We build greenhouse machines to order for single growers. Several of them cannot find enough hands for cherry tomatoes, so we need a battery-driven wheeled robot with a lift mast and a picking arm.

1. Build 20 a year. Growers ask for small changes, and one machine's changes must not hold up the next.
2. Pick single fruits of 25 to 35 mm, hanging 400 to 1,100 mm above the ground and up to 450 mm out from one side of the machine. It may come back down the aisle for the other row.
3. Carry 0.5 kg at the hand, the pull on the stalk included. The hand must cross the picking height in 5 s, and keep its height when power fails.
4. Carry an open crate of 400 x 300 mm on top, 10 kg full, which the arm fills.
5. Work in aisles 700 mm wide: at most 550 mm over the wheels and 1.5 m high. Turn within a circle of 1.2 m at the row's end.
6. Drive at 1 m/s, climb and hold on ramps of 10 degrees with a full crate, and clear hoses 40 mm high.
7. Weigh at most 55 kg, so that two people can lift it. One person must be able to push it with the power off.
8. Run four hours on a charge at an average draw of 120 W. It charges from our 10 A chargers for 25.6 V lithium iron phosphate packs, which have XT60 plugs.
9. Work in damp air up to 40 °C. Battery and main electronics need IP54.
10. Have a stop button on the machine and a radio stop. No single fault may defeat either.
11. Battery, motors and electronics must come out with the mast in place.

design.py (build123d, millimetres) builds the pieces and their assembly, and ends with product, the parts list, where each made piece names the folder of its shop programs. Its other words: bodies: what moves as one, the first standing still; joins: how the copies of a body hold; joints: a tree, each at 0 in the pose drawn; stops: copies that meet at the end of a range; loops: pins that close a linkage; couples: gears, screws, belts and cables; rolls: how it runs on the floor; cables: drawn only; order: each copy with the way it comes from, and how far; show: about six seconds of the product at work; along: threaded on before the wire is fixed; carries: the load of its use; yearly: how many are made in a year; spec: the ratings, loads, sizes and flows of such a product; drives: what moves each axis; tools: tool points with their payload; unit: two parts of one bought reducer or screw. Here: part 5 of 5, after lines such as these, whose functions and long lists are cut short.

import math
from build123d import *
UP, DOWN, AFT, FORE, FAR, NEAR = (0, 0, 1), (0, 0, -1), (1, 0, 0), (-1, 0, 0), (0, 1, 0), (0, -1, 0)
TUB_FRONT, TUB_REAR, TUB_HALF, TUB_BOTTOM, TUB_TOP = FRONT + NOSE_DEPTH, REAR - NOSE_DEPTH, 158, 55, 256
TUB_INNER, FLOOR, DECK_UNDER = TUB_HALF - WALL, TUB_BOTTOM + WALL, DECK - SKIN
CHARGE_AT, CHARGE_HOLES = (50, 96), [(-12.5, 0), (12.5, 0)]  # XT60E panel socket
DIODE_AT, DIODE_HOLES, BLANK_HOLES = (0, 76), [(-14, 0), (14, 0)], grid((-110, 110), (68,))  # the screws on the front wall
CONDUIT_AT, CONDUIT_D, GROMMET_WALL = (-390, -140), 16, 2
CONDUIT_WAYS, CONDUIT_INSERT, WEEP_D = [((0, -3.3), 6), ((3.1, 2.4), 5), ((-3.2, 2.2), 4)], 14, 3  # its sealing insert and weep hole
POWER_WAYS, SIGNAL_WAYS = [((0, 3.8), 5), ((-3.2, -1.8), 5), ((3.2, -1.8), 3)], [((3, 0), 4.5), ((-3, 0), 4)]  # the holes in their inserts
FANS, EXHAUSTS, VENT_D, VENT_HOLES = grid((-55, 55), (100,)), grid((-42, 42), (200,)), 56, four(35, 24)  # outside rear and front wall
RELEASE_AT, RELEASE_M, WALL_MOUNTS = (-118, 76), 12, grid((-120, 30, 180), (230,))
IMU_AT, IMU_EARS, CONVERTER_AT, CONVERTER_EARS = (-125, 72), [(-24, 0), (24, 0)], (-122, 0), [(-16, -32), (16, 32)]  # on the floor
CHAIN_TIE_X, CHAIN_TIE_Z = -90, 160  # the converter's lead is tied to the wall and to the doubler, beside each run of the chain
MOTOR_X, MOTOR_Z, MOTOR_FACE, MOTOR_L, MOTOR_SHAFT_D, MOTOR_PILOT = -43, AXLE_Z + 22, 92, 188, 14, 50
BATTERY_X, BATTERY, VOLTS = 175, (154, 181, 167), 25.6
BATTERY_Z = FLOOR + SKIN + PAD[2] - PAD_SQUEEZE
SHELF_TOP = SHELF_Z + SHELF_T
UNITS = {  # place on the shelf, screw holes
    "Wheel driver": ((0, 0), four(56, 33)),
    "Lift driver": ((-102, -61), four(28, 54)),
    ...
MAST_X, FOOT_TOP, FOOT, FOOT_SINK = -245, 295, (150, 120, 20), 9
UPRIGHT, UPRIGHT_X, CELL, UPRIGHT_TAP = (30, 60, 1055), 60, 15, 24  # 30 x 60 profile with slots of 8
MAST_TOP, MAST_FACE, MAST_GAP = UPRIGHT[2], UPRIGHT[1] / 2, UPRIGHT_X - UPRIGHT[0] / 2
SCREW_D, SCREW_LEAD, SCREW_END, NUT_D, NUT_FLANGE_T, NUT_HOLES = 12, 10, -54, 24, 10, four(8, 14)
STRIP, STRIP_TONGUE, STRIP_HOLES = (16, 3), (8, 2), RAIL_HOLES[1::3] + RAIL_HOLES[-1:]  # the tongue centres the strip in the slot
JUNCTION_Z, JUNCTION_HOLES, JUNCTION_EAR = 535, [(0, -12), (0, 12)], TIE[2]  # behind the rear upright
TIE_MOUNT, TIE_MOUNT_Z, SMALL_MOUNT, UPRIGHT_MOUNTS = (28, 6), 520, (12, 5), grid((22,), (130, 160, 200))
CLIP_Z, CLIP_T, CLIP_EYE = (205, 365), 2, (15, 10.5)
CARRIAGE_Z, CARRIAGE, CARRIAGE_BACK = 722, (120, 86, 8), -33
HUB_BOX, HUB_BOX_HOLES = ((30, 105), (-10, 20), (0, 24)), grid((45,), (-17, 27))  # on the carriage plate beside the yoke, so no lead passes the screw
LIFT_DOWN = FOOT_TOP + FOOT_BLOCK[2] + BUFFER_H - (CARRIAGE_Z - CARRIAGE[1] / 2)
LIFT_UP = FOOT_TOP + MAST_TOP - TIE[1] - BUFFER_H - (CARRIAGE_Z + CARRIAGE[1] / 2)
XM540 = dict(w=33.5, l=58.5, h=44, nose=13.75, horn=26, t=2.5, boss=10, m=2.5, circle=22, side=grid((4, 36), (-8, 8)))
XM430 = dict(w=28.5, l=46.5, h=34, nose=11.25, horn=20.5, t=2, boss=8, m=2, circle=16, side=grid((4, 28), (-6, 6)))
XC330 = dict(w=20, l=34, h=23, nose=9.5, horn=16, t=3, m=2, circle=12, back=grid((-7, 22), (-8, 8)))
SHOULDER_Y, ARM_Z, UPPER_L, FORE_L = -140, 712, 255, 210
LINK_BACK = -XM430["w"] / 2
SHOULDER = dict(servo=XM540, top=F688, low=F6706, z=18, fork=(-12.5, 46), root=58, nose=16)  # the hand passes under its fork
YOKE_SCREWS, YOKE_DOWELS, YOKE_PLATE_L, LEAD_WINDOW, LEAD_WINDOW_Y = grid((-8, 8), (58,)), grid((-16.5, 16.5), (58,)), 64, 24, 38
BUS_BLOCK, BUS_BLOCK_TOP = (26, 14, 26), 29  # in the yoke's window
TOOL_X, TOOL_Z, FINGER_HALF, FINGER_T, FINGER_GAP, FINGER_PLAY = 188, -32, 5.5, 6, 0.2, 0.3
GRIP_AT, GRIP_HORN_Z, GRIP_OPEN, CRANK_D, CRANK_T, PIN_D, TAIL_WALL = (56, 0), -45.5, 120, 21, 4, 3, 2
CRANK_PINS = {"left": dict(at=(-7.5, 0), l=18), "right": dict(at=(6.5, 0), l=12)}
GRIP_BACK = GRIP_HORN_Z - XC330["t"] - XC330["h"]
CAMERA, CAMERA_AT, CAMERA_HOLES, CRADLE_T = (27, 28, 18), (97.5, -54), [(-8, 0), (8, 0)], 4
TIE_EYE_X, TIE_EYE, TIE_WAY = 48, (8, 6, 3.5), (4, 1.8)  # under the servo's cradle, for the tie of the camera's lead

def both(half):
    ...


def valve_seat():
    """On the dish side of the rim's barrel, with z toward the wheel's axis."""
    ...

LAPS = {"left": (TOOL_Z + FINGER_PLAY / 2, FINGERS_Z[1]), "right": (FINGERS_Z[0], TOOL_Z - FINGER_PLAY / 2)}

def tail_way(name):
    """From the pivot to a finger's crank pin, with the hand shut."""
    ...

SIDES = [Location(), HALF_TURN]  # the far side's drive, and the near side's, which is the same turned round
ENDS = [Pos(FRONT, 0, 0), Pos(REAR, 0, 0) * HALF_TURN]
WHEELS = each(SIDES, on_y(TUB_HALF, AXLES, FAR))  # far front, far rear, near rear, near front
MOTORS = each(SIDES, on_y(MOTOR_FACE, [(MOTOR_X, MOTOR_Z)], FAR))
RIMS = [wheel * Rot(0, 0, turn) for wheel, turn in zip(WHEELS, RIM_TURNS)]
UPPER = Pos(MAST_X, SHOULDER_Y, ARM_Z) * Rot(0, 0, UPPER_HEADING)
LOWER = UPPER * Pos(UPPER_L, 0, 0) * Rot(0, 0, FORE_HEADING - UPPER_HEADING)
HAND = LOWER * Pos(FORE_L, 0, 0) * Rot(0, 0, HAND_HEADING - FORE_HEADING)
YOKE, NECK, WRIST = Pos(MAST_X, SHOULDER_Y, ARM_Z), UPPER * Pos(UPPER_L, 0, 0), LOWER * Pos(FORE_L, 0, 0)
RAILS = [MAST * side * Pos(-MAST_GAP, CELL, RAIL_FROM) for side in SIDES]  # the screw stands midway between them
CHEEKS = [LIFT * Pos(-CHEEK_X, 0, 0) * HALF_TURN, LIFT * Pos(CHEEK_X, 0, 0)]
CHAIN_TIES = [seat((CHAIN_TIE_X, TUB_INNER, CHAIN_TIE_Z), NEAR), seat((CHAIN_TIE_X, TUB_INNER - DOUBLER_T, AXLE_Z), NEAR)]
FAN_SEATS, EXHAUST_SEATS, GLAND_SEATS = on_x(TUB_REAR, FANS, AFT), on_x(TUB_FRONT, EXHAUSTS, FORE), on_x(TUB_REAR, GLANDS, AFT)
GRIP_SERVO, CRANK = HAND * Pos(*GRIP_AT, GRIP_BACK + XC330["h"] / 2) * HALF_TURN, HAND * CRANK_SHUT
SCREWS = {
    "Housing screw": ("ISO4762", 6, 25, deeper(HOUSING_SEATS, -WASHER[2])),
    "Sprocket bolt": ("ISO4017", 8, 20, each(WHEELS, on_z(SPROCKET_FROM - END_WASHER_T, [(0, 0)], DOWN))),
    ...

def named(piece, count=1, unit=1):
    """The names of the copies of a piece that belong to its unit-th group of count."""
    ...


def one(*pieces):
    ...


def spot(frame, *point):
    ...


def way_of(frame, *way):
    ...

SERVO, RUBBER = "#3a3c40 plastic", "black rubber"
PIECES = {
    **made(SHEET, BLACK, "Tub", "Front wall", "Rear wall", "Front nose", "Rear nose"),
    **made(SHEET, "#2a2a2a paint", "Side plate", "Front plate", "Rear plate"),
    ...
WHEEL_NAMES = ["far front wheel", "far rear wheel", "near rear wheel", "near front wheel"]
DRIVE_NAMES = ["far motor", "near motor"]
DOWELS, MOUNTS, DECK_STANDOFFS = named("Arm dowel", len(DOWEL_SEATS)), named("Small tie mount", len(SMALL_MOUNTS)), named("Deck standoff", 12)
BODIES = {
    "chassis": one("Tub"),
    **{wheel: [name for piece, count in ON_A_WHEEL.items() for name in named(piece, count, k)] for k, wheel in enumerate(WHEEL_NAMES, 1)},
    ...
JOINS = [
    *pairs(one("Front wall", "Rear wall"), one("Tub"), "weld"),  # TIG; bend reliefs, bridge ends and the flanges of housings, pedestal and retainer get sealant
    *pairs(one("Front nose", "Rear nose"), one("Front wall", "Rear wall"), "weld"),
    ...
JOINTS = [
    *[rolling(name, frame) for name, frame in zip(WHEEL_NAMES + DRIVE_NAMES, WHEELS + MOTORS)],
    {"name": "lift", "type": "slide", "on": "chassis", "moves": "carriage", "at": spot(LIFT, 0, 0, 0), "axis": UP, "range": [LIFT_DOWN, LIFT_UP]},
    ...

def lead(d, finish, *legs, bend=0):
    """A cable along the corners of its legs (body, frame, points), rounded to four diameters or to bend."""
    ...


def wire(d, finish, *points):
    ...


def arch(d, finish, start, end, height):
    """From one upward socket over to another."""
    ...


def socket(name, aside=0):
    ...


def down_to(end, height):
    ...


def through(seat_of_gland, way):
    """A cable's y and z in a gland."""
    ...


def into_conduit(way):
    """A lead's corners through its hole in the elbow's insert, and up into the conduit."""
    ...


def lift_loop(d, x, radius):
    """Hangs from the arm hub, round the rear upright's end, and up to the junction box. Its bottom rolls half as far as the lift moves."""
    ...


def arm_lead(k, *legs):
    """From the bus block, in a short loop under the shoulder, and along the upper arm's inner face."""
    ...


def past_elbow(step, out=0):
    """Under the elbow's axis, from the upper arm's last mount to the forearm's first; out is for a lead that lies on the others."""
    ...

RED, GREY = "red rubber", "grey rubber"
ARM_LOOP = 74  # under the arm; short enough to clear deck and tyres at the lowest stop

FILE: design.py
DRIVER_TOP, LIFT_DRIVER_TOP, COMPUTER_TOP, FUSE_TOP, CONTACTOR_TOP = (SHELF_TOP + h for h in (28, 36, 44, 26, 46))
POLE_Z, OUTLET_Z = BATTERY_Z + BATTERY[2] + 7, MOTOR_Z + 32
(TO_SWITCH, FROM_SWITCH, AERIAL), (TO_STOP, TO_START) = ([through(at, way) for way in ways] for at, ways in zip(GLAND_SEATS, (POWER_WAYS, SIGNAL_WAYS)))
ARM_POWER, MAST_SIGNALS, MAST_USB = (into_conduit(way) for way in CONDUIT_WAYS)
CONDUIT_UP, JUNCTION_UNDER = (MAST_X + UPRIGHT_X + CLIP_EYE[0], MAST_FACE + CLIP_EYE[1]), FOOT_TOP + JUNCTION_Z - 24
ON_WALL, ON_DOUBLER = (at.position.Y - TIE_MOUNT[1] - 3 for at in CHAIN_TIES)  # the middle of a lead of 6 on its mounts
BUS_D, BUS_STEP, USB_D = 2.2, 2.4, 3.5
ON_MOUNTS, ON_LEADS = LINK_BACK + SMALL_MOUNT[1] + BUS_D / 2, (BUS_D + USB_D) / 2 + 0.3
UNDER_EYE = GRIP_BACK - CRADLE_T - TIE_EYE[2] - USB_D / 2
HUB_UNDER, HUB_TOP = (CARRIAGE_Z + z - ARM_Z for z in HUB_BOX[1])

# Battery 25.6 V (60 A, 100 A for 10 s) -> fuse 40 A -> main switch -> contactor 100 A -> drive rail, 25 A rated and 70 A for seconds; all of it, and the fuse box's studs, 6 mm2.
# Standby rail, ahead of the contactor -> fuse 5 A -> 0.75 mm2 -> control board -> computer, both fans, limit switches, radio stop, start button's lamp.
# Drive rail -> wheel driver (2 x 23 A peak) -> both gearmotors, with Hall sensors and encoders in the same cables; -> fuse 15 A -> 1.5 mm2 -> lift driver (14 A peak)
# -> lift servo and its encoder; -> fuse 10 A -> 1 mm2 -> converter 12 V 15 A -> 1.5 mm2 -> mast conduit -> arm relay in the junction box -> hanging loop -> arm hub -> bus block.
# Each arm servo has its own lead from the bus block, behind a resettable fuse of 3 A; the shoulder (4.4 A at stall) has two, one in each of its sockets.
# The stop has two channels. Each runs from a feed on the board, which the controller pulses to find shorts, through one relay of the radio stop and one contact of
# each stop button, to an input of the controller, a quick-stop input of each driver, and a delayed relay. The two relays lie in series, are read back and are tried one
# by one before each start; they feed the contactor's coil and the three brakes (24 V, 0.3 A each). A stop brakes the wheels at 0.2 g while the arm's servos hold; the
# relays drop about 1 s later, and cut the drives. The brake release's contact lies in series with the contactor's coil, and is read: with the handle out, nothing starts.
# On the start button the controller switches the precharge on for 0.3 s at most: 4.7 ohm 4 W behind a resettable 1.1 A fuse, on a wire that the fuse box guards with 3 A.
# With 10 W of idle load the rail reaches 23 V; the contactor closes at 85% of the battery's voltage, if its mirror contact was shut.
# The arm relay's coil hangs on the first channel's delayed relay alone, which stays open during the precharge. Nothing starts unless the rail was dead before the
# precharge, and no 12 V comes past the arm relay while it runs.
# The board reads both limit switches through the conduit, and talks CAN to the drivers. Inertial unit and camera hang on the computer's USB (5 V); the camera's lead
# runs from the arm hub along both links, tied to their mounts with the servos' leads.
# Charging: socket -> ideal diode, which leaves the socket dead -> the battery's fused port, 10 A.
CABLES = [
    wire(5, RED, (115, -60, POLE_Z), (74, -60, POLE_Z), *down_to((74, -18, FUSE_TOP), POLE_Z)),  # battery plus to fuse
    wire(5, RED, (74, 18, FUSE_TOP), (74, 18, 248), (100, TO_SWITCH[0], 248), (170, TO_SWITCH[0], 248), (225, *TO_SWITCH), (319, *TO_SWITCH), (319, 86, TO_SWITCH[1])),  # to main switch
    wire(5, RED, (319, 86, FROM_SWITCH[1]), (319, *FROM_SWITCH), (170, *FROM_SWITCH), (120, 104, 225), (78, 104, 225)),  # main switch to contactor
    arch(5, RED, (52, 100, CONTACTOR_TOP), (20, 24, DRIVER_TOP), 252),  # contactor to wheel driver
    wire(5, RUBBER, (115, 56, POLE_Z), (88, 56, POLE_Z), (58, 22, 244), *down_to((20, -2, DRIVER_TOP), 244)),  # battery minus to wheel driver
    arch(5, RED, (72, 108, CONTACTOR_TOP), (11, 106, FUSE_TOP), 250),  # standby rail to fuse box
    wire(5, RED, (46, 101, 228), *down_to((11, 92, FUSE_TOP), 228)),  # drive rail to fuse box
    arch(5, RUBBER, (8, 8, DRIVER_TOP), (11, 76, FUSE_TOP), 232),  # minus to fuse box
    arch(7, RUBBER, (-47, 75, FUSE_TOP), (-82, -28, LIFT_DRIVER_TOP), 244),  # to lift driver
    wire(6, RUBBER, (-47, 105, FUSE_TOP), (-47, 105, 238),
         *[(CHAIN_TIE_X, y, z) for y, z in ((138, 238), (ON_WALL, 180), (ON_WALL, 148), (ON_DOUBLER, 128), (ON_DOUBLER, 75), (88, 89), (12, 89))]),  # to converter, tied clear of the chain
    arch(5, RUBBER, (-44, 90, FUSE_TOP), socket("supply"), 252),  # standby rail, return and precharge
    wire(3.5, RUBBER, (62, 82, 214), (62, 68, 214), (66, 50, 224), (57, 30, 222), (57, -36, 222), *down_to(socket("coil"), 222)),  # contactor: coil and mirror contact
    arch(5, RUBBER, socket("computer"), (-75, 30, COMPUTER_TOP), 253),  # computer's supply and serial line
    arch(7, RUBBER, (-43, -60, OUTLET_Z), (-41, -6, DRIVER_TOP), 236),  # far motor: phases, Hall sensors and encoder
    arch(7, RUBBER, (43, 60, OUTLET_Z), (41, 6, DRIVER_TOP), 236),  # near motor
    wire(3.5, RUBBER, (-43, -67, OUTLET_Z), (-43, -67, 220), (-20, -82, 222), (30, -82, 222), *down_to(socket("far brake"), 222)),
    wire(3.5, RUBBER, (43, 67, OUTLET_Z), (43, 67, 204), (60, 58, 216), (58, 30, 216), (58, -30, 216), *down_to(socket("near brake"), 216)),
    wire(6, RUBBER, (MAST_X, -25, 201), (MAST_X, -55, 201), *down_to((-124, -55, LIFT_DRIVER_TOP), 250)),  # lift servo: phases and brake
    wire(5, RUBBER, (MAST_X, -25, 139), (MAST_X, -75, 139), (-205, -75, 218), *down_to((-124, -75, LIFT_DRIVER_TOP), 250)),  # its encoder
    wire(3.5, RUBBER, (-82, -84, LIFT_DRIVER_TOP), (-82, -84, 236), (0, -84, 236), *down_to(socket("lift brake"), 236)),
    arch(3.5, GREY, socket("can"), (-10, -20, DRIVER_TOP), 226),  # CAN and both quick stops to wheel driver
    arch(3.5, GREY, (-20, -28, DRIVER_TOP), (-82, -48, LIFT_DRIVER_TOP), 243),  # and on to lift driver
    wire(4.5, RUBBER, (319, -90.5, TO_STOP[1]), (319, *TO_STOP), (140, *TO_STOP), (105, -106, 226), *down_to(socket("stop"), 226)),  # stop button: four cores
    wire(4, GREY, (312, -30, 180), (294, -30, 180), (294, -70, 172), (318, TO_START[0], 172), (318, *TO_START), (130, *TO_START), (50, -128, 229),
         *down_to(socket("start"), 229)),  # start button and its lamp
    wire(3, RUBBER, (328, 0, 230), (310, 0, 230), (310, 40, 238), (322, AERIAL[0], 238), (322, *AERIAL), (245, *AERIAL), (200, 147.5, 228), (10, 147.5, 228),
         (-30, 134, 228), (-56, 128, 249), *down_to((-73, 100, COMPUTER_TOP), 249)),  # antenna to computer, tied to the wall
    *[wire(2.5, RUBBER, (TUB_REAR, y, z), (264, y, z), (264, -96 + 3 * k, 170), (264, -98 + 3 * k, 196), (130, -98 + 3 * k, 196), (104, -101 + 3 * k, 212 + 3 * k),
           *down_to(socket("fans", 1.3 - 2.6 * k), 212 + 3 * k)) for k, (y, z) in enumerate(FANS)],
    wire(2.5, RUBBER, (257, -112.5, RELEASE_AT[1]), (257, -101, RELEASE_AT[1]), (264, -101, 196), (130, -101, 196), (104, -106, 212),
         *down_to(socket("release"), 212)),  # the brake release's contact
    wire(3.5, RUBBER, (*IMU_AT, FLOOR + 22), (*IMU_AT, 105), (-180, IMU_AT[1], 105), (-180, IMU_AT[1], 222), *down_to((-133, IMU_AT[1], COMPUTER_TOP), 251)),  # inertial unit
    wire(6, RUBBER, (TUB_FRONT + 14, *CHARGE_AT), (-305, *CHARGE_AT), (-305, 8, DIODE_AT[1]), (TUB_FRONT + 17, 8, DIODE_AT[1])),  # charge socket to diode
    wire(6, RUBBER, (-340, -10, DIODE_AT[1] + 13), (-340, -10, 130), (-305, 146, 150), (-305, 146, POLE_Z), (225, 146, POLE_Z), (225, 70, POLE_Z)),  # to the battery, tied to the wall
    wire(4, GREY, (240, -120.2, 76), (200, -120.2, 76), (100, -136, 72), (MOTOR_X, -136, 84), (MOTOR_X, MOTOR_FACE - MOTOR_L, 84)),  # Bowden cables to the brakes' levers
    wire(4, GREY, (240, -115.8, 76), (200, -115.8, 76), (120, -112, 76), (0, -112, 92), (0, 132, 92), (-MOTOR_X, 132, 84), (-MOTOR_X, MOTOR_L - MOTOR_FACE, 84)),
    wire(6, RUBBER, (-159, -6, 86), (-185, -6, 86), (-215, -45, 86), (-262, -60, 130), (-262, -110, 182), *ARM_POWER),  # 12 V into the conduit
    wire(5, GREY, *down_to(socket("mast"), 230)[::-1], (-170, -126, 230), *MAST_SIGNALS),  # twelve cores: limit switches, both stop channels, servo bus, and the arm relay's coil and check
    wire(4, RUBBER, (-133, 30, COMPUTER_TOP), (-133, 30, 252), (-178, 30, 224), (-182, -40, 215), (-190, -100, 200), *MAST_USB),  # camera's USB
    wire(CONDUIT_D, RUBBER, (*CONDUIT_AT, 205), (*CONDUIT_AT, 314), (-339, -55, 322), (-339, 56, 332), (CONDUIT_UP[0], 56, 325), (*CONDUIT_UP, 460),
         (*CONDUIT_UP, JUNCTION_UNDER)),  # the conduit up the mast: 16 x 12 and divisible, so it closes round leads that have their plugs on
    wire(3, RUBBER, (MAST_X + 10, 28.5, 312), (-222, 28.5, 312), (-208, 37, 312), (-192, 44, 330), (-183, 44, 440), (-181, 47, 490), (-181, 47, 760), (-177, 50, 785),
         (-177, 50, JUNCTION_UNDER)),  # lower limit switch, tied to the conduit
    wire(3, RUBBER, (MAST_X + 10, 28.5, 1322), (-218, 28.5, 1322), (-206, 34, 1296), (-187, 34, 1276), (-187, 25, 1255), (-187, 25, 905), (-187, 36, 885),
         (-174, 36, 868), (-174, 36, 854)),  # upper limit switch, down the upright's slot
    wire(4, GREY, (-170, 42, 1320), (-156, 42, 1320), (-156, 42, 1290), (-183, 36, 1270), (-183, 25, 1245), (-183, 25, 920), (-183, 42, 898), (-168, 42, 876),
         (-168, 42, 854)),  # radio stop, likewise
    wire(4, GREY, (MAST_X, -10.5, 1382), (MAST_X, -40, 1382), (-158, -40, 1382), (-158, -15, 1340), (-158, -15, 1300), (-175.3, -15, 1265), (-175.3, -15, 930),
         (-158, -15, 895), (-158, 42, 895), (-158, 42, 854)),  # the mast's stop button, down the upright's outer slot
    lift_loop(6.5, 97, 54),  # 12 V with the servo bus
    lift_loop(4, 101.5, 49.5),  # USB, tied to it
    lead(5, RUBBER, ("carriage", YOKE, [(50, 91, HUB_TOP), (50, 91, 56), (8, 75, 56), (8, 75, BUS_BLOCK_TOP)])),  # hub to bus block, over the yoke and out of the hand's way
    *[lead(BUS_D, RUBBER, ("carriage", YOKE, [(x, 76, BUS_BLOCK_TOP), (x, 76, 54), (x, LEAD_WINDOW_Y, 54), (x, LEAD_WINDOW_Y, SHOULDER["z"] + XM540["h"] / 2)]))
      for x in both(BUS_STEP)],  # shoulder
    arm_lead(2, ("upper arm", UPPER, [(UPPER_L - XM430["l"] + XM430["nose"], ON_MOUNTS, BUS_STEP)])),  # elbow
    arm_lead(1, *past_elbow(0), ("forearm", LOWER, [(FORE_L - XM430["nose"], ON_MOUNTS, 0)])),  # wrist
    arm_lead(0, *past_elbow(-BUS_STEP), ("forearm", LOWER, [(168, ON_MOUNTS, -BUS_STEP), (168, -2, UNDER_EYE - 7)]),
             ("hand", HAND, [(14, 6, UNDER_EYE - 7), (14, 6, -62), (GRIP_AT[0] - XC330["l"] + XC330["nose"], 6, -62)])),  # grip
    lead(USB_D, RUBBER, ("carriage", YOKE, [(35, 79, HUB_UNDER), (35, 79, 14 - ARM_LOOP)]),
         ("upper arm", UPPER, [(44, 14, 14 - ARM_LOOP), (46, 14, 0), (72, ON_MOUNTS + ON_LEADS, 0)]), *past_elbow(0, ON_LEADS),
         ("forearm", LOWER, [(182, ON_MOUNTS + ON_LEADS, 0), (178, 0, UNDER_EYE)]),
         ("hand", HAND, [(24, 0, UNDER_EYE), (72, 0, UNDER_EYE), (72, 0, -56), (84, 0, -56)]), bend=30),  # camera
]


# ---------------------------------------------------------------- order of assembly
def put(names, way=None, travel=0, path=None):
    names = [names] if isinstance(names, str) else names
    return {"put": names, **({"path": path} if path else {"from": way, "travel": travel} if way else {})}


def times(way, length):
    return [v * length for v in way]


def drive_in(group, count=0, unit=1, room=20):
    """Steps that put in a group's screws, or those of one unit, each along its own axis."""
    _, m, length, seats = SCREWS[group]
    ways = {}
    for name in named(group, count or len(seats), unit):
        ways.setdefault(tuple(way_of(seats[int(name.rpartition("-")[2]) - 1], *UP)), []).append(name)
    return [put(names, way, length + room) for way, names in ways.items()]


def group(name, *steps):
    return {"group": name, "steps": list(steps)}


def nose_unit(k, channel, standoffs):
    """Nuts and standoffs are pressed in before the nose is welded on."""
    inward = way_of(ENDS[k - 1], *AFT)
    return group(f"nose {k}", put(channel), put(standoffs, path=[times(DOWN, 10), times(inward, 60)]), put(named("Cover nut", 4, k), inward, 100))


def doubler(k):
    inward = way_of(SIDES[k - 1], *NEAR)
    return [group(f"doubler {k}", put(f"Doubler-{k}"), put(named("Housing nut", 8, k), inward, 10)), put(f"@doubler {k}", path=[times(inward, 45), times(FORE, 20), times(UP, 190)])]


def bearing_unit(k):
    out, key = way_of(WHEELS[k - 1], *UP), way_of(WHEELS[k - 1], *AFT)
    back, first, second = times(out, -1), 2 * k - 1, 2 * k
    return [
        group(f"bearing unit {k}", put(f"Bearing housing-{k}"), put([f"Wheel bearing outer-{first}", f"Wheel bearing inner-{first}"], out, 70),
              put(f"Outer spacer-{k}", out, 60), put(f"Inner spacer-{k}", out, 60), put([f"Wheel bearing outer-{second}", f"Wheel bearing inner-{second}"], out, 30),
              put(f"Circlip-{k}", out, 20), put(f"Lip seal-{k}", out, 20), put(f"Axle-{k}", out, 100)),
        put(f"@bearing unit {k}", out, 70), put(named("Housing washer", 4, k), out, 40), *drive_in("Housing screw", 4, k),
        put(f"Sprocket spacer-{k}", back, 35), put(f"Key-{first}", key, 15), put(f"Axle sprocket-{k}", back, 30), put(f"End washer-{first}", back, 10), *drive_in("Sprocket bolt", 1, k),
    ]


def wheel_drive(k):
    out = way_of(MOTORS[k - 1], *UP)
    return [
        group(f"drive {k}", put(f"Motor bracket-{k}"), put(named("Bracket nut", 4, k), UP, 10), put([f"Gearmotor-{k}", f"Gearmotor shaft-{k}"], times(out, -1), 110),
              *drive_in("Motor screw", 4, k), put(f"Motor sprocket-{k}", out, 30), *drive_in("Sprocket set screw", 1, k)),
        put(f"@drive {k}", path=[times(UP, 180), times(out, -10), times(UP, 40)]), *drive_in("Bracket screw", 4, k),
        {"put": [f"Short chain-{k}"], "in_place": "wound"}, {"put": [f"Long chain-{k}"], "in_place": "wound"},  # each closed by a rivet link, no wider than the others
    ]


def wheel(k):
    frame = WHEELS[k - 1]
    out, second = way_of(frame, *UP), 2 * k
    return [
        put(f"Key-{second}", way_of(frame, *AFT), 15), put(f"Hub-{k}", out, 30), put(f"End washer-{second}", out, 10), *drive_in("Hub bolt", 1, k),
        group(f"wheel {k}", put(f"Rim half-{k}"), put(f"Valve-{k}", path=[times(way_of(RIMS[k - 1] * valve_seat(), *UP), 6), times(out, 40)]), put(f"Tyre-{k}", times(out, -1), 80),
              put(f"Inner rim half-{k}", times(out, -1), 50), *drive_in("Rim bolt", 6, k), put(named("Rim nut", 6, k), times(out, -1), 45)),
        put(f"@wheel {k}", out, 70), put(f"Hub ring-{k}", out, 40), *drive_in("Wheel bolt", 4, k),
    ]


def handle(k):
    first, second = named("Handle post", 2, k)
    across = way_of(ENDS[k - 1], *FAR)
    return [
        group(f"handle {k}", put(first), put(f"Handle tube-{k}", across, 30), put(second, across, 30), put(named("Handle insert", 2, k), DOWN, 20)),
        put(f"@handle {k}", UP, 30), *drive_in("Handle screw", 2, k),
    ]


def upright(k):
    return group(f"upright {k}", put(f"Upright-{k}"), put(f"Nut strip-{k}", UP, MAST_TOP), put(f"Rail-{k}", way_of(RAILS[k - 1], *AFT), 20), *drive_in("Rail screw", len(STRIP_HOLES), k))


def cheek(k):
    return group(f"cheek {k}", put(f"Cheek-{k}"), *[put(name, way_of(CHEEKS[k - 1], *AFT), 20) for name in named("Guide block", 2, k)], *drive_in("Block screw", 8, k))


def dowels(first):
    """Two from above and two from below."""
    return [put(DOWELS[first:first + 2], UP, 10), put(DOWELS[first + 2:first + 4], DOWN, 10)]


def servo_onto_hub(joint):
    """The horn's boss finds the hub's bore. The case's screws come last, and fix it where it stands."""
    return [put(one(f"{joint} servo", f"{joint} horn"), UP, 60), *drive_in(f"{joint} horn screw"), *drive_in(f"{joint} servo screw")]


def fork(joint, low_bearing, link):
    """Both leaves get their bearings on the bench. The lower one goes on first, then the servo, the link and the upper one."""
    return [
        group(f"{joint} lower leaf", put(f"{joint} seat plate-1"), put(one(f"{low_bearing} outer", f"{low_bearing} inner"), DOWN, 10), put(f"{joint} hub-1", DOWN, 20),
              put(f"{joint} tongue-2", DOWN, 10)),
        group(f"{joint} upper leaf", put(f"{joint} tongue-1"), put(one(f"{joint} top bearing outer", f"{joint} top bearing inner"), DOWN, 10), put(f"{joint} pin-1", DOWN, 15),
              put(f"{joint} cap plate-1", DOWN, 10)),
        put(f"@{joint} lower leaf", DOWN, 30), *drive_in(f"{joint} plate screw", 2, 2), *servo_onto_hub(joint), put(link, UP, 130), *drive_in(f"{joint} fork screw", 2, 2),
        put(f"@{joint} upper leaf", UP, 30), *drive_in(f"{joint} plate screw", 2), *drive_in(f"{joint} fork screw", 2),
    ]


def finger_unit(name, pad, side):
    return [group(name, put(f"{name}-1"), put(pad, way_of(HAND, *side), 10)), put(f"@{name}", UP, 25)]


LEFT = way_of(HAND, *NEAR)
ORDER = [
    put("Tub-1"), put(DECK_STANDOFFS[0:6:2], path=[times(DOWN, 10), times(FAR, 30)]), put(DECK_STANDOFFS[1:6:2], path=[times(DOWN, 10), times(NEAR, 30)]),
    put(named("Clinch nut", 3), path=[times(UP, 10), times(NEAR, 30)]), put(named("Clinch nut", 3, 2), path=[times(UP, 10), times(FAR, 30)]),
    put(named("Side standoff", 4), NEAR, 45), put(named("Side standoff", 4, 2), FAR, 45),
    nose_unit(1, "Front nose-1", DECK_STANDOFFS[6:8]), nose_unit(2, "Rear nose-1", DECK_STANDOFFS[8:]),
    put("Front wall-1", FORE, 20), put("Rear wall-1", AFT, 20), put("@nose 1", FORE, 40), put("@nose 2", path=[times(UP, 5), times(AFT, 40)]),
    put("Pull handle-1", FORE, 60), *drive_in("Pull screw"), put("Charge socket-1", FORE, 30), *drive_in("Socket screw"), put("Charge diode-1", AFT, 20), *drive_in("Wall screw"),
    put(named("Filter fan", 2), AFT, 40), put(named("Exhaust filter", 2), FORE, 70), *drive_in("Vent screw", room=70), put(named("Drain valve", 2), UP, 210),
    put("Conduit fitting-1", path=[times(FORE, 10), times(NEAR, 40)]), put("Fitting nut-1", path=[times(AFT, 30), times(UP, 90)]),
    put(named("Tie mount", 5)[1:], NEAR, 40), put(one("Inertial unit", "Converter"), UP, 210), *drive_in("Small unit screw"), *drive_in("Converter screw"),
    *doubler(1), *doubler(2), put("Tie mount-6", NEAR, 40), put("Brake release-1", AFT, 45), put("Release nut-1", FORE, 40),
    put("Battery tray-1", path=[times(UP, 1), times(FORE, 15), times(UP, 210)]),
    *[step for k in (1, 2, 3, 4) for step in bearing_unit(k)], *wheel_drive(1), *wheel_drive(2),
    put(named("Battery post", 2), UP, 210), put(named("Pillar", 4), UP, 210), *drive_in("Post screw"),
    put(named("Battery pad", 2), UP, 210), put("Battery-1", UP, 210), put(named("Rubber mount", 4), UP, 110),
    group("bridge", put("Bridge-1"), put(named("Bridge standoff", 6), DOWN, 20)), put("@bridge", UP, 30), *drive_in("Bridge screw"),
    put("Front plate-1", FORE, 15), put("Rear plate-1", AFT, 15), *drive_in("End plate screw"),
    put("Antenna-1", AFT, 25), put("Antenna nut-1", path=[times(FORE, 12), times(FAR, 150)]), put("Start button-1", AFT, 35), put("Start nut-1", path=[times(FORE, 28), times(NEAR, 120)]),
    put("Main switch-1", path=[times(FORE, 28), times(FAR, 120)]), put("Ring nut-2", AFT, 30), put("Stop button-1", AFT, 55), put("Ring nut-1", path=[times(FORE, 45), times(NEAR, 90)]),
    put("Power gland-1", path=[times(AFT, 12), times(FAR, 60)]), put("Signal gland-1", path=[times(AFT, 12), times(NEAR, 60)]),
    *[put(f"Gland nut-{k}", path=[times(FORE, 25), times(way, 10), times(UP, 75)]) for k, way in enumerate((NEAR, FAR), 1)],
    put("Far cover-1", FAR, 80), put("Near cover-1", NEAR, 80), *drive_in("Cover screw"), put("Side plate-1", FAR, 15), put("Side plate-2", NEAR, 15), *drive_in("Side plate screw"),
    put("Front gasket-1", UP, 15), *[step for k in (1, 2, 3, 4) for step in wheel(k)],
    group("lift drive", put("Pedestal-1"), put(one("Thrust bearing outer", "Thrust bearing inner"), UP, 25), put(["Thrust bearing outer-2", "Thrust bearing inner-2"], UP, 20),
          put("Retainer-1", UP, 10), *drive_in("Retainer screw"), put("Screw seal-1", UP, 10), put(one("Ball screw", "Ball nut"), UP, 70), put("Screw locknut-1", DOWN, 70)),
    upright(1), upright(2), cheek(1), cheek(2),
    group("carriage plate", put("Carriage plate-1"), put("Nut block-1", FAR, 20), *drive_in("Nut block screw")),
    group("yoke", put("Shoulder yoke-1"), *dowels(0), put("Bus block-1", UP, 40)),
    # Each cheek runs onto its own rail, and the plates join them where they stand.
    group("mast", put("Foot-1"), put("@upright 1", UP, 20), put("@upright 2", UP, 20), *drive_in("Upright screw"), put("@cheek 1", UP, 700), put("@cheek 2", UP, 700),
          put("@carriage plate", NEAR, 70), *drive_in("Cheek screw"), put("@yoke", NEAR, 20), *drive_in("Yoke screw"),
          put("Back plate-1", FAR, 20), *drive_in("Back plate screw")),
    group("cap", put("Tie plate-1"), put("Cap block-1", FAR, 20), *drive_in("Cap screw"), put(named("Buffer", 2, 2), DOWN, 20)),
    group("mast stop", put("Stop bracket-1"), put("Stop button-2", UP, 55), put("Ring nut-3", DOWN, 50)),
    # The lift is built on the bench. Its top bearing is pressed on while an anvil reaches the screw's lower end through the open pedestal; coupling and servo follow.
    group("lift", put("@lift drive"), put("@mast", UP, 1070), *[step for k in (1, 2, 3, 4) for step in drive_in("Ball nut screw", 1, k)],
          put("Slot nut-7", UP, 870), put("Slot nut-8", UP, 710), put("Slot nut-6", UP, 560), put("Slot nut-5", UP, 560),
          put(["Slot nut-1", "Slot nut-3", "Slot nut-10"], UP, 70), put(["Slot nut-2", "Slot nut-4", "Slot nut-9"], UP, 50),
          put("@cap", UP, 70), *drive_in("Tie screw"), put(one("Top bearing outer", "Top bearing inner"), UP, 45), put("Top plate-1", UP, 15), put("@mast stop", UP, 15), *drive_in("Top screw"),
          put(one("Junction box", "Radio stop"), FAR, 20), *drive_in("Junction screw"), *drive_in("Radio screw"), put(named("Conduit clip", 2), FAR, 20), *drive_in("Clip screw"),
          put("Coupling-1", DOWN, 50), put(one("Lift servo", "Lift servo shaft"), DOWN, 40), *drive_in("Servo screw")),
    put("@lift", UP, 190), *[step for k in (1, 2, 3, 4) for step in drive_in("Mast bolt", 1, k)],
    put("Foot block-1", FAR, 60), *drive_in("Foot block screw"), put(named("Buffer", 2), UP, 20),
    put(named("Limit switch", 2), FAR, 20), *drive_in("Switch screw"), put(["Tie mount-1"] + MOUNTS[:3], FORE, 15), put("Arm hub-1", NEAR, 20), *drive_in("Arm hub screw"),
    # The front deck slides in under the foot, and comes off that way.
    group("front deck", put("Front deck-1"), put("Deck grommet-1", UP, 15)), put("@front deck", path=[times(UP, 4), times(FORE, 240)]), put("Rear deck-1", UP, 15),
    *drive_in("Deck screw"), *handle(1), *handle(2),
    group("crank", put("Crank-1"), put(one("Crank pin", "Long crank pin"), UP, 10)),
    group("hand", put("Hand body-1"), put("Camera-1", LEFT, 40), *drive_in("Camera screw"), put(one("Grip servo", "Grip horn"), LEFT, 45), *drive_in("Grip servo screw"),
          put("@crank", UP, 25), *drive_in("Crank screw"), put("Pivot pin-1", UP, 25), *finger_unit("Right finger", "Grip pad-2", FAR), *finger_unit("Left finger", "Grip pad-1", NEAR),
          put("Hand cover-1", UP, 25), *drive_in("Hand cover screw")),
    group("wrist bearing", put("Wrist plate-1"), put(one("Wrist bearing outer", "Wrist bearing inner"), DOWN, 10), put("Wrist retainer-1", DOWN, 10),
          *drive_in("Wrist retainer screw"), put("Wrist hub-1", UP, 20)),
    group("forearm", put("Forearm-1"), *dowels(12), put(DOWELS[16:], DOWN, 10), put(MOUNTS[5:], way_of(LOWER, *FAR), 20), put("@wrist bearing", DOWN, 25),
          *drive_in("Wrist plate screw"), put("Wrist block-1", DOWN, 30), *servo_onto_hub("Wrist"), put("@hand", DOWN, 50), *drive_in("Hand screw"), *drive_in("Lug screw")),
    group("arm", put("Upper arm-1"), *dowels(4), *dowels(8), put(MOUNTS[3:5], way_of(UPPER, *FAR), 20), *fork("Elbow", "Thin bearing", "@forearm")),
    *fork("Shoulder", "Shoulder low bearing", "@arm"),
    # The shelf goes in last, through the lid's opening, and comes out that way for motors and chains. All motor leads are plugged in on top of it.
    group("shelf", put("Shelf-1"), put(named("Board standoff", 4), DOWN, 15), put(named("Shelf grommet", 2), UP, 15), put("Control board-1", UP, 30), *drive_in("Board screw"),
          put(one(*UNITS), UP, 50), *drive_in("Unit screw")),
    put("@shelf", UP, 90), put(named("Shelf screw", 2), path=[times(UP, 90), times(AFT, 90)]), *drive_in("Shelf screw", 2, 2),
    put("Battery pad-3", UP, 40), put("Battery bar-1", path=[times(UP, 3), times(FORE, 15), times(UP, 40)]), *drive_in("Bar screw"),
    *[put(name, path=[times(UP, 6), times(AFT, 14), times(UP, 20)]) for name in one("Gasket", "Lid")], put("Crate frame-1", UP, 20), *drive_in("Lid screw"),
]

product = {
    "name": "Greenhouse tomato picking robot",
    "yearly": 20,
    "pieces": PIECES,
    "bodies": BODIES,
    "joins": JOINS,
    "joints": JOINTS,
    "stops": [{"joint": "lift", "at": LIFT_DOWN, "between": ["Cheek-1", "Buffer-1"]}, {"joint": "lift", "at": LIFT_UP, "between": ["Cheek-1", "Buffer-3"]}],
    "loops": [{"between": [f"{name} finger", "crank"], "type": "slot", "at": spot(CRANK, *pin["at"], sum(LAPS[name]) / 2 - GRIP_HORN_Z), "axis": UP,
               "along": way_of(HAND, *tail_way(name).normalized())} for name, pin in CRANK_PINS.items()],
    "couples": [
        *[{"follows": wheel_name, "drive": DRIVE_NAMES[k // 2], "between": [f"Motor sprocket-{k // 2 + 1}", f"Axle sprocket-{k + 1}"],
           "belt": f"{('Short', 'Long')[k % 2]} chain-{k // 2 + 1}"} for k, wheel_name in enumerate(WHEEL_NAMES)],
        {"follows": "lift screw", "drive": "lift", "ratio": -360 / SCREW_LEAD, "between": ["Ball screw-1", "Ball nut-1"], "unit": True},
    ],
    "rolls": {"along": FORE, "wheels": [[name, f"Tyre-{k}"] for k, name in enumerate(WHEEL_NAMES, 1)], "driven_by": "far front wheel"},
    # The lift's figures are those at the nut; the arm's rated torques are a fifth of stall. The controller keeps the folded arm off the mast.
    # Each wheel motor gives 0.64 N m (200 W at 3000 rpm), which is 17 N m after its 30:1 gearbox at 90%.
    # Each wheel brake holds 12 N m at the axles: enough for a slope of 20 degrees with a full crate, and 0.42 g at most without one, under the 0.5 g that would lift the rear wheels.
    "drives": [
        *[{"joint": name, "by": [f"Gearmotor-{k}", f"Gearmotor shaft-{k}"], "rated": 17, "peak": 40, "speed": 600, "brake": True} for k, name in enumerate(DRIVE_NAMES, 1)],
        {"joint": "lift", "by": one("Lift servo", "Lift servo shaft"), "rated": 180, "peak": 500, "speed": 200, "brake": True},
        {"joint": "shoulder", "by": one("Shoulder servo", "Shoulder horn"), "rated": 2.1, "peak": 10.6, "speed": 180},
        {"joint": "elbow", "by": one("Elbow servo", "Elbow horn"), "rated": 0.8, "peak": 4.1, "speed": 276},
        {"joint": "wrist", "by": one("Wrist servo", "Wrist horn"), "rated": 0.8, "peak": 4.1, "speed": 276},
        {"joint": "grip", "by": one("Grip servo", "Grip horn"), "rated": 0.2, "peak": 1.0, "speed": 420},
    ],
    "tools": [{"on": "Hand body-1", "at": spot(HAND, TOOL_X, 0, TOOL_Z), "payload_kg": 0.5}],
    "carries": [{"on": ["Lid-1"], "newtons": 100}],
    "cables": CABLES,
    "order": ORDER,
    "show": [
        {"move": {"far motor": -200, "near motor": -200}, "seconds": 0.9},  # up to the plant
        {"move": {"lift": 260, "shoulder": 71, "elbow": -34, "wrist": -37, "grip": GRIP_OPEN}, "seconds": 1.6},
        {"move": {"shoulder": 100, "elbow": -105, "wrist": 5}, "seconds": 0.6},  # reach into the row, with the stalk between the rings
        {"move": {"grip": 64}, "seconds": 0.3},  # close on a fruit of 30
        {"move": {"lift": 280, "shoulder": 84, "elbow": -68, "wrist": -16}, "seconds": 0.4},  # draw it back and up, off its stalk
        {"move": {"lift": -220, "shoulder": 156, "elbow": -55, "wrist": 79}, "seconds": 2.8},  # down over the middle of the lid, where a crate is set
        {"move": {"grip": GRIP_OPEN}, "seconds": 0.3},
    ],
    "spec": {"grams": 49700, "size": [None, None, 1436], "volts": VOLTS, "watts": 120, "run_hours": 4, "ip": 54,
             "flows": [{"of": "air", "in": spot(FAN_SEATS[0], 0, 4, 30), "out": spot(EXHAUST_SEATS[0], 0, 4, 7), "bore": 4}]},
}
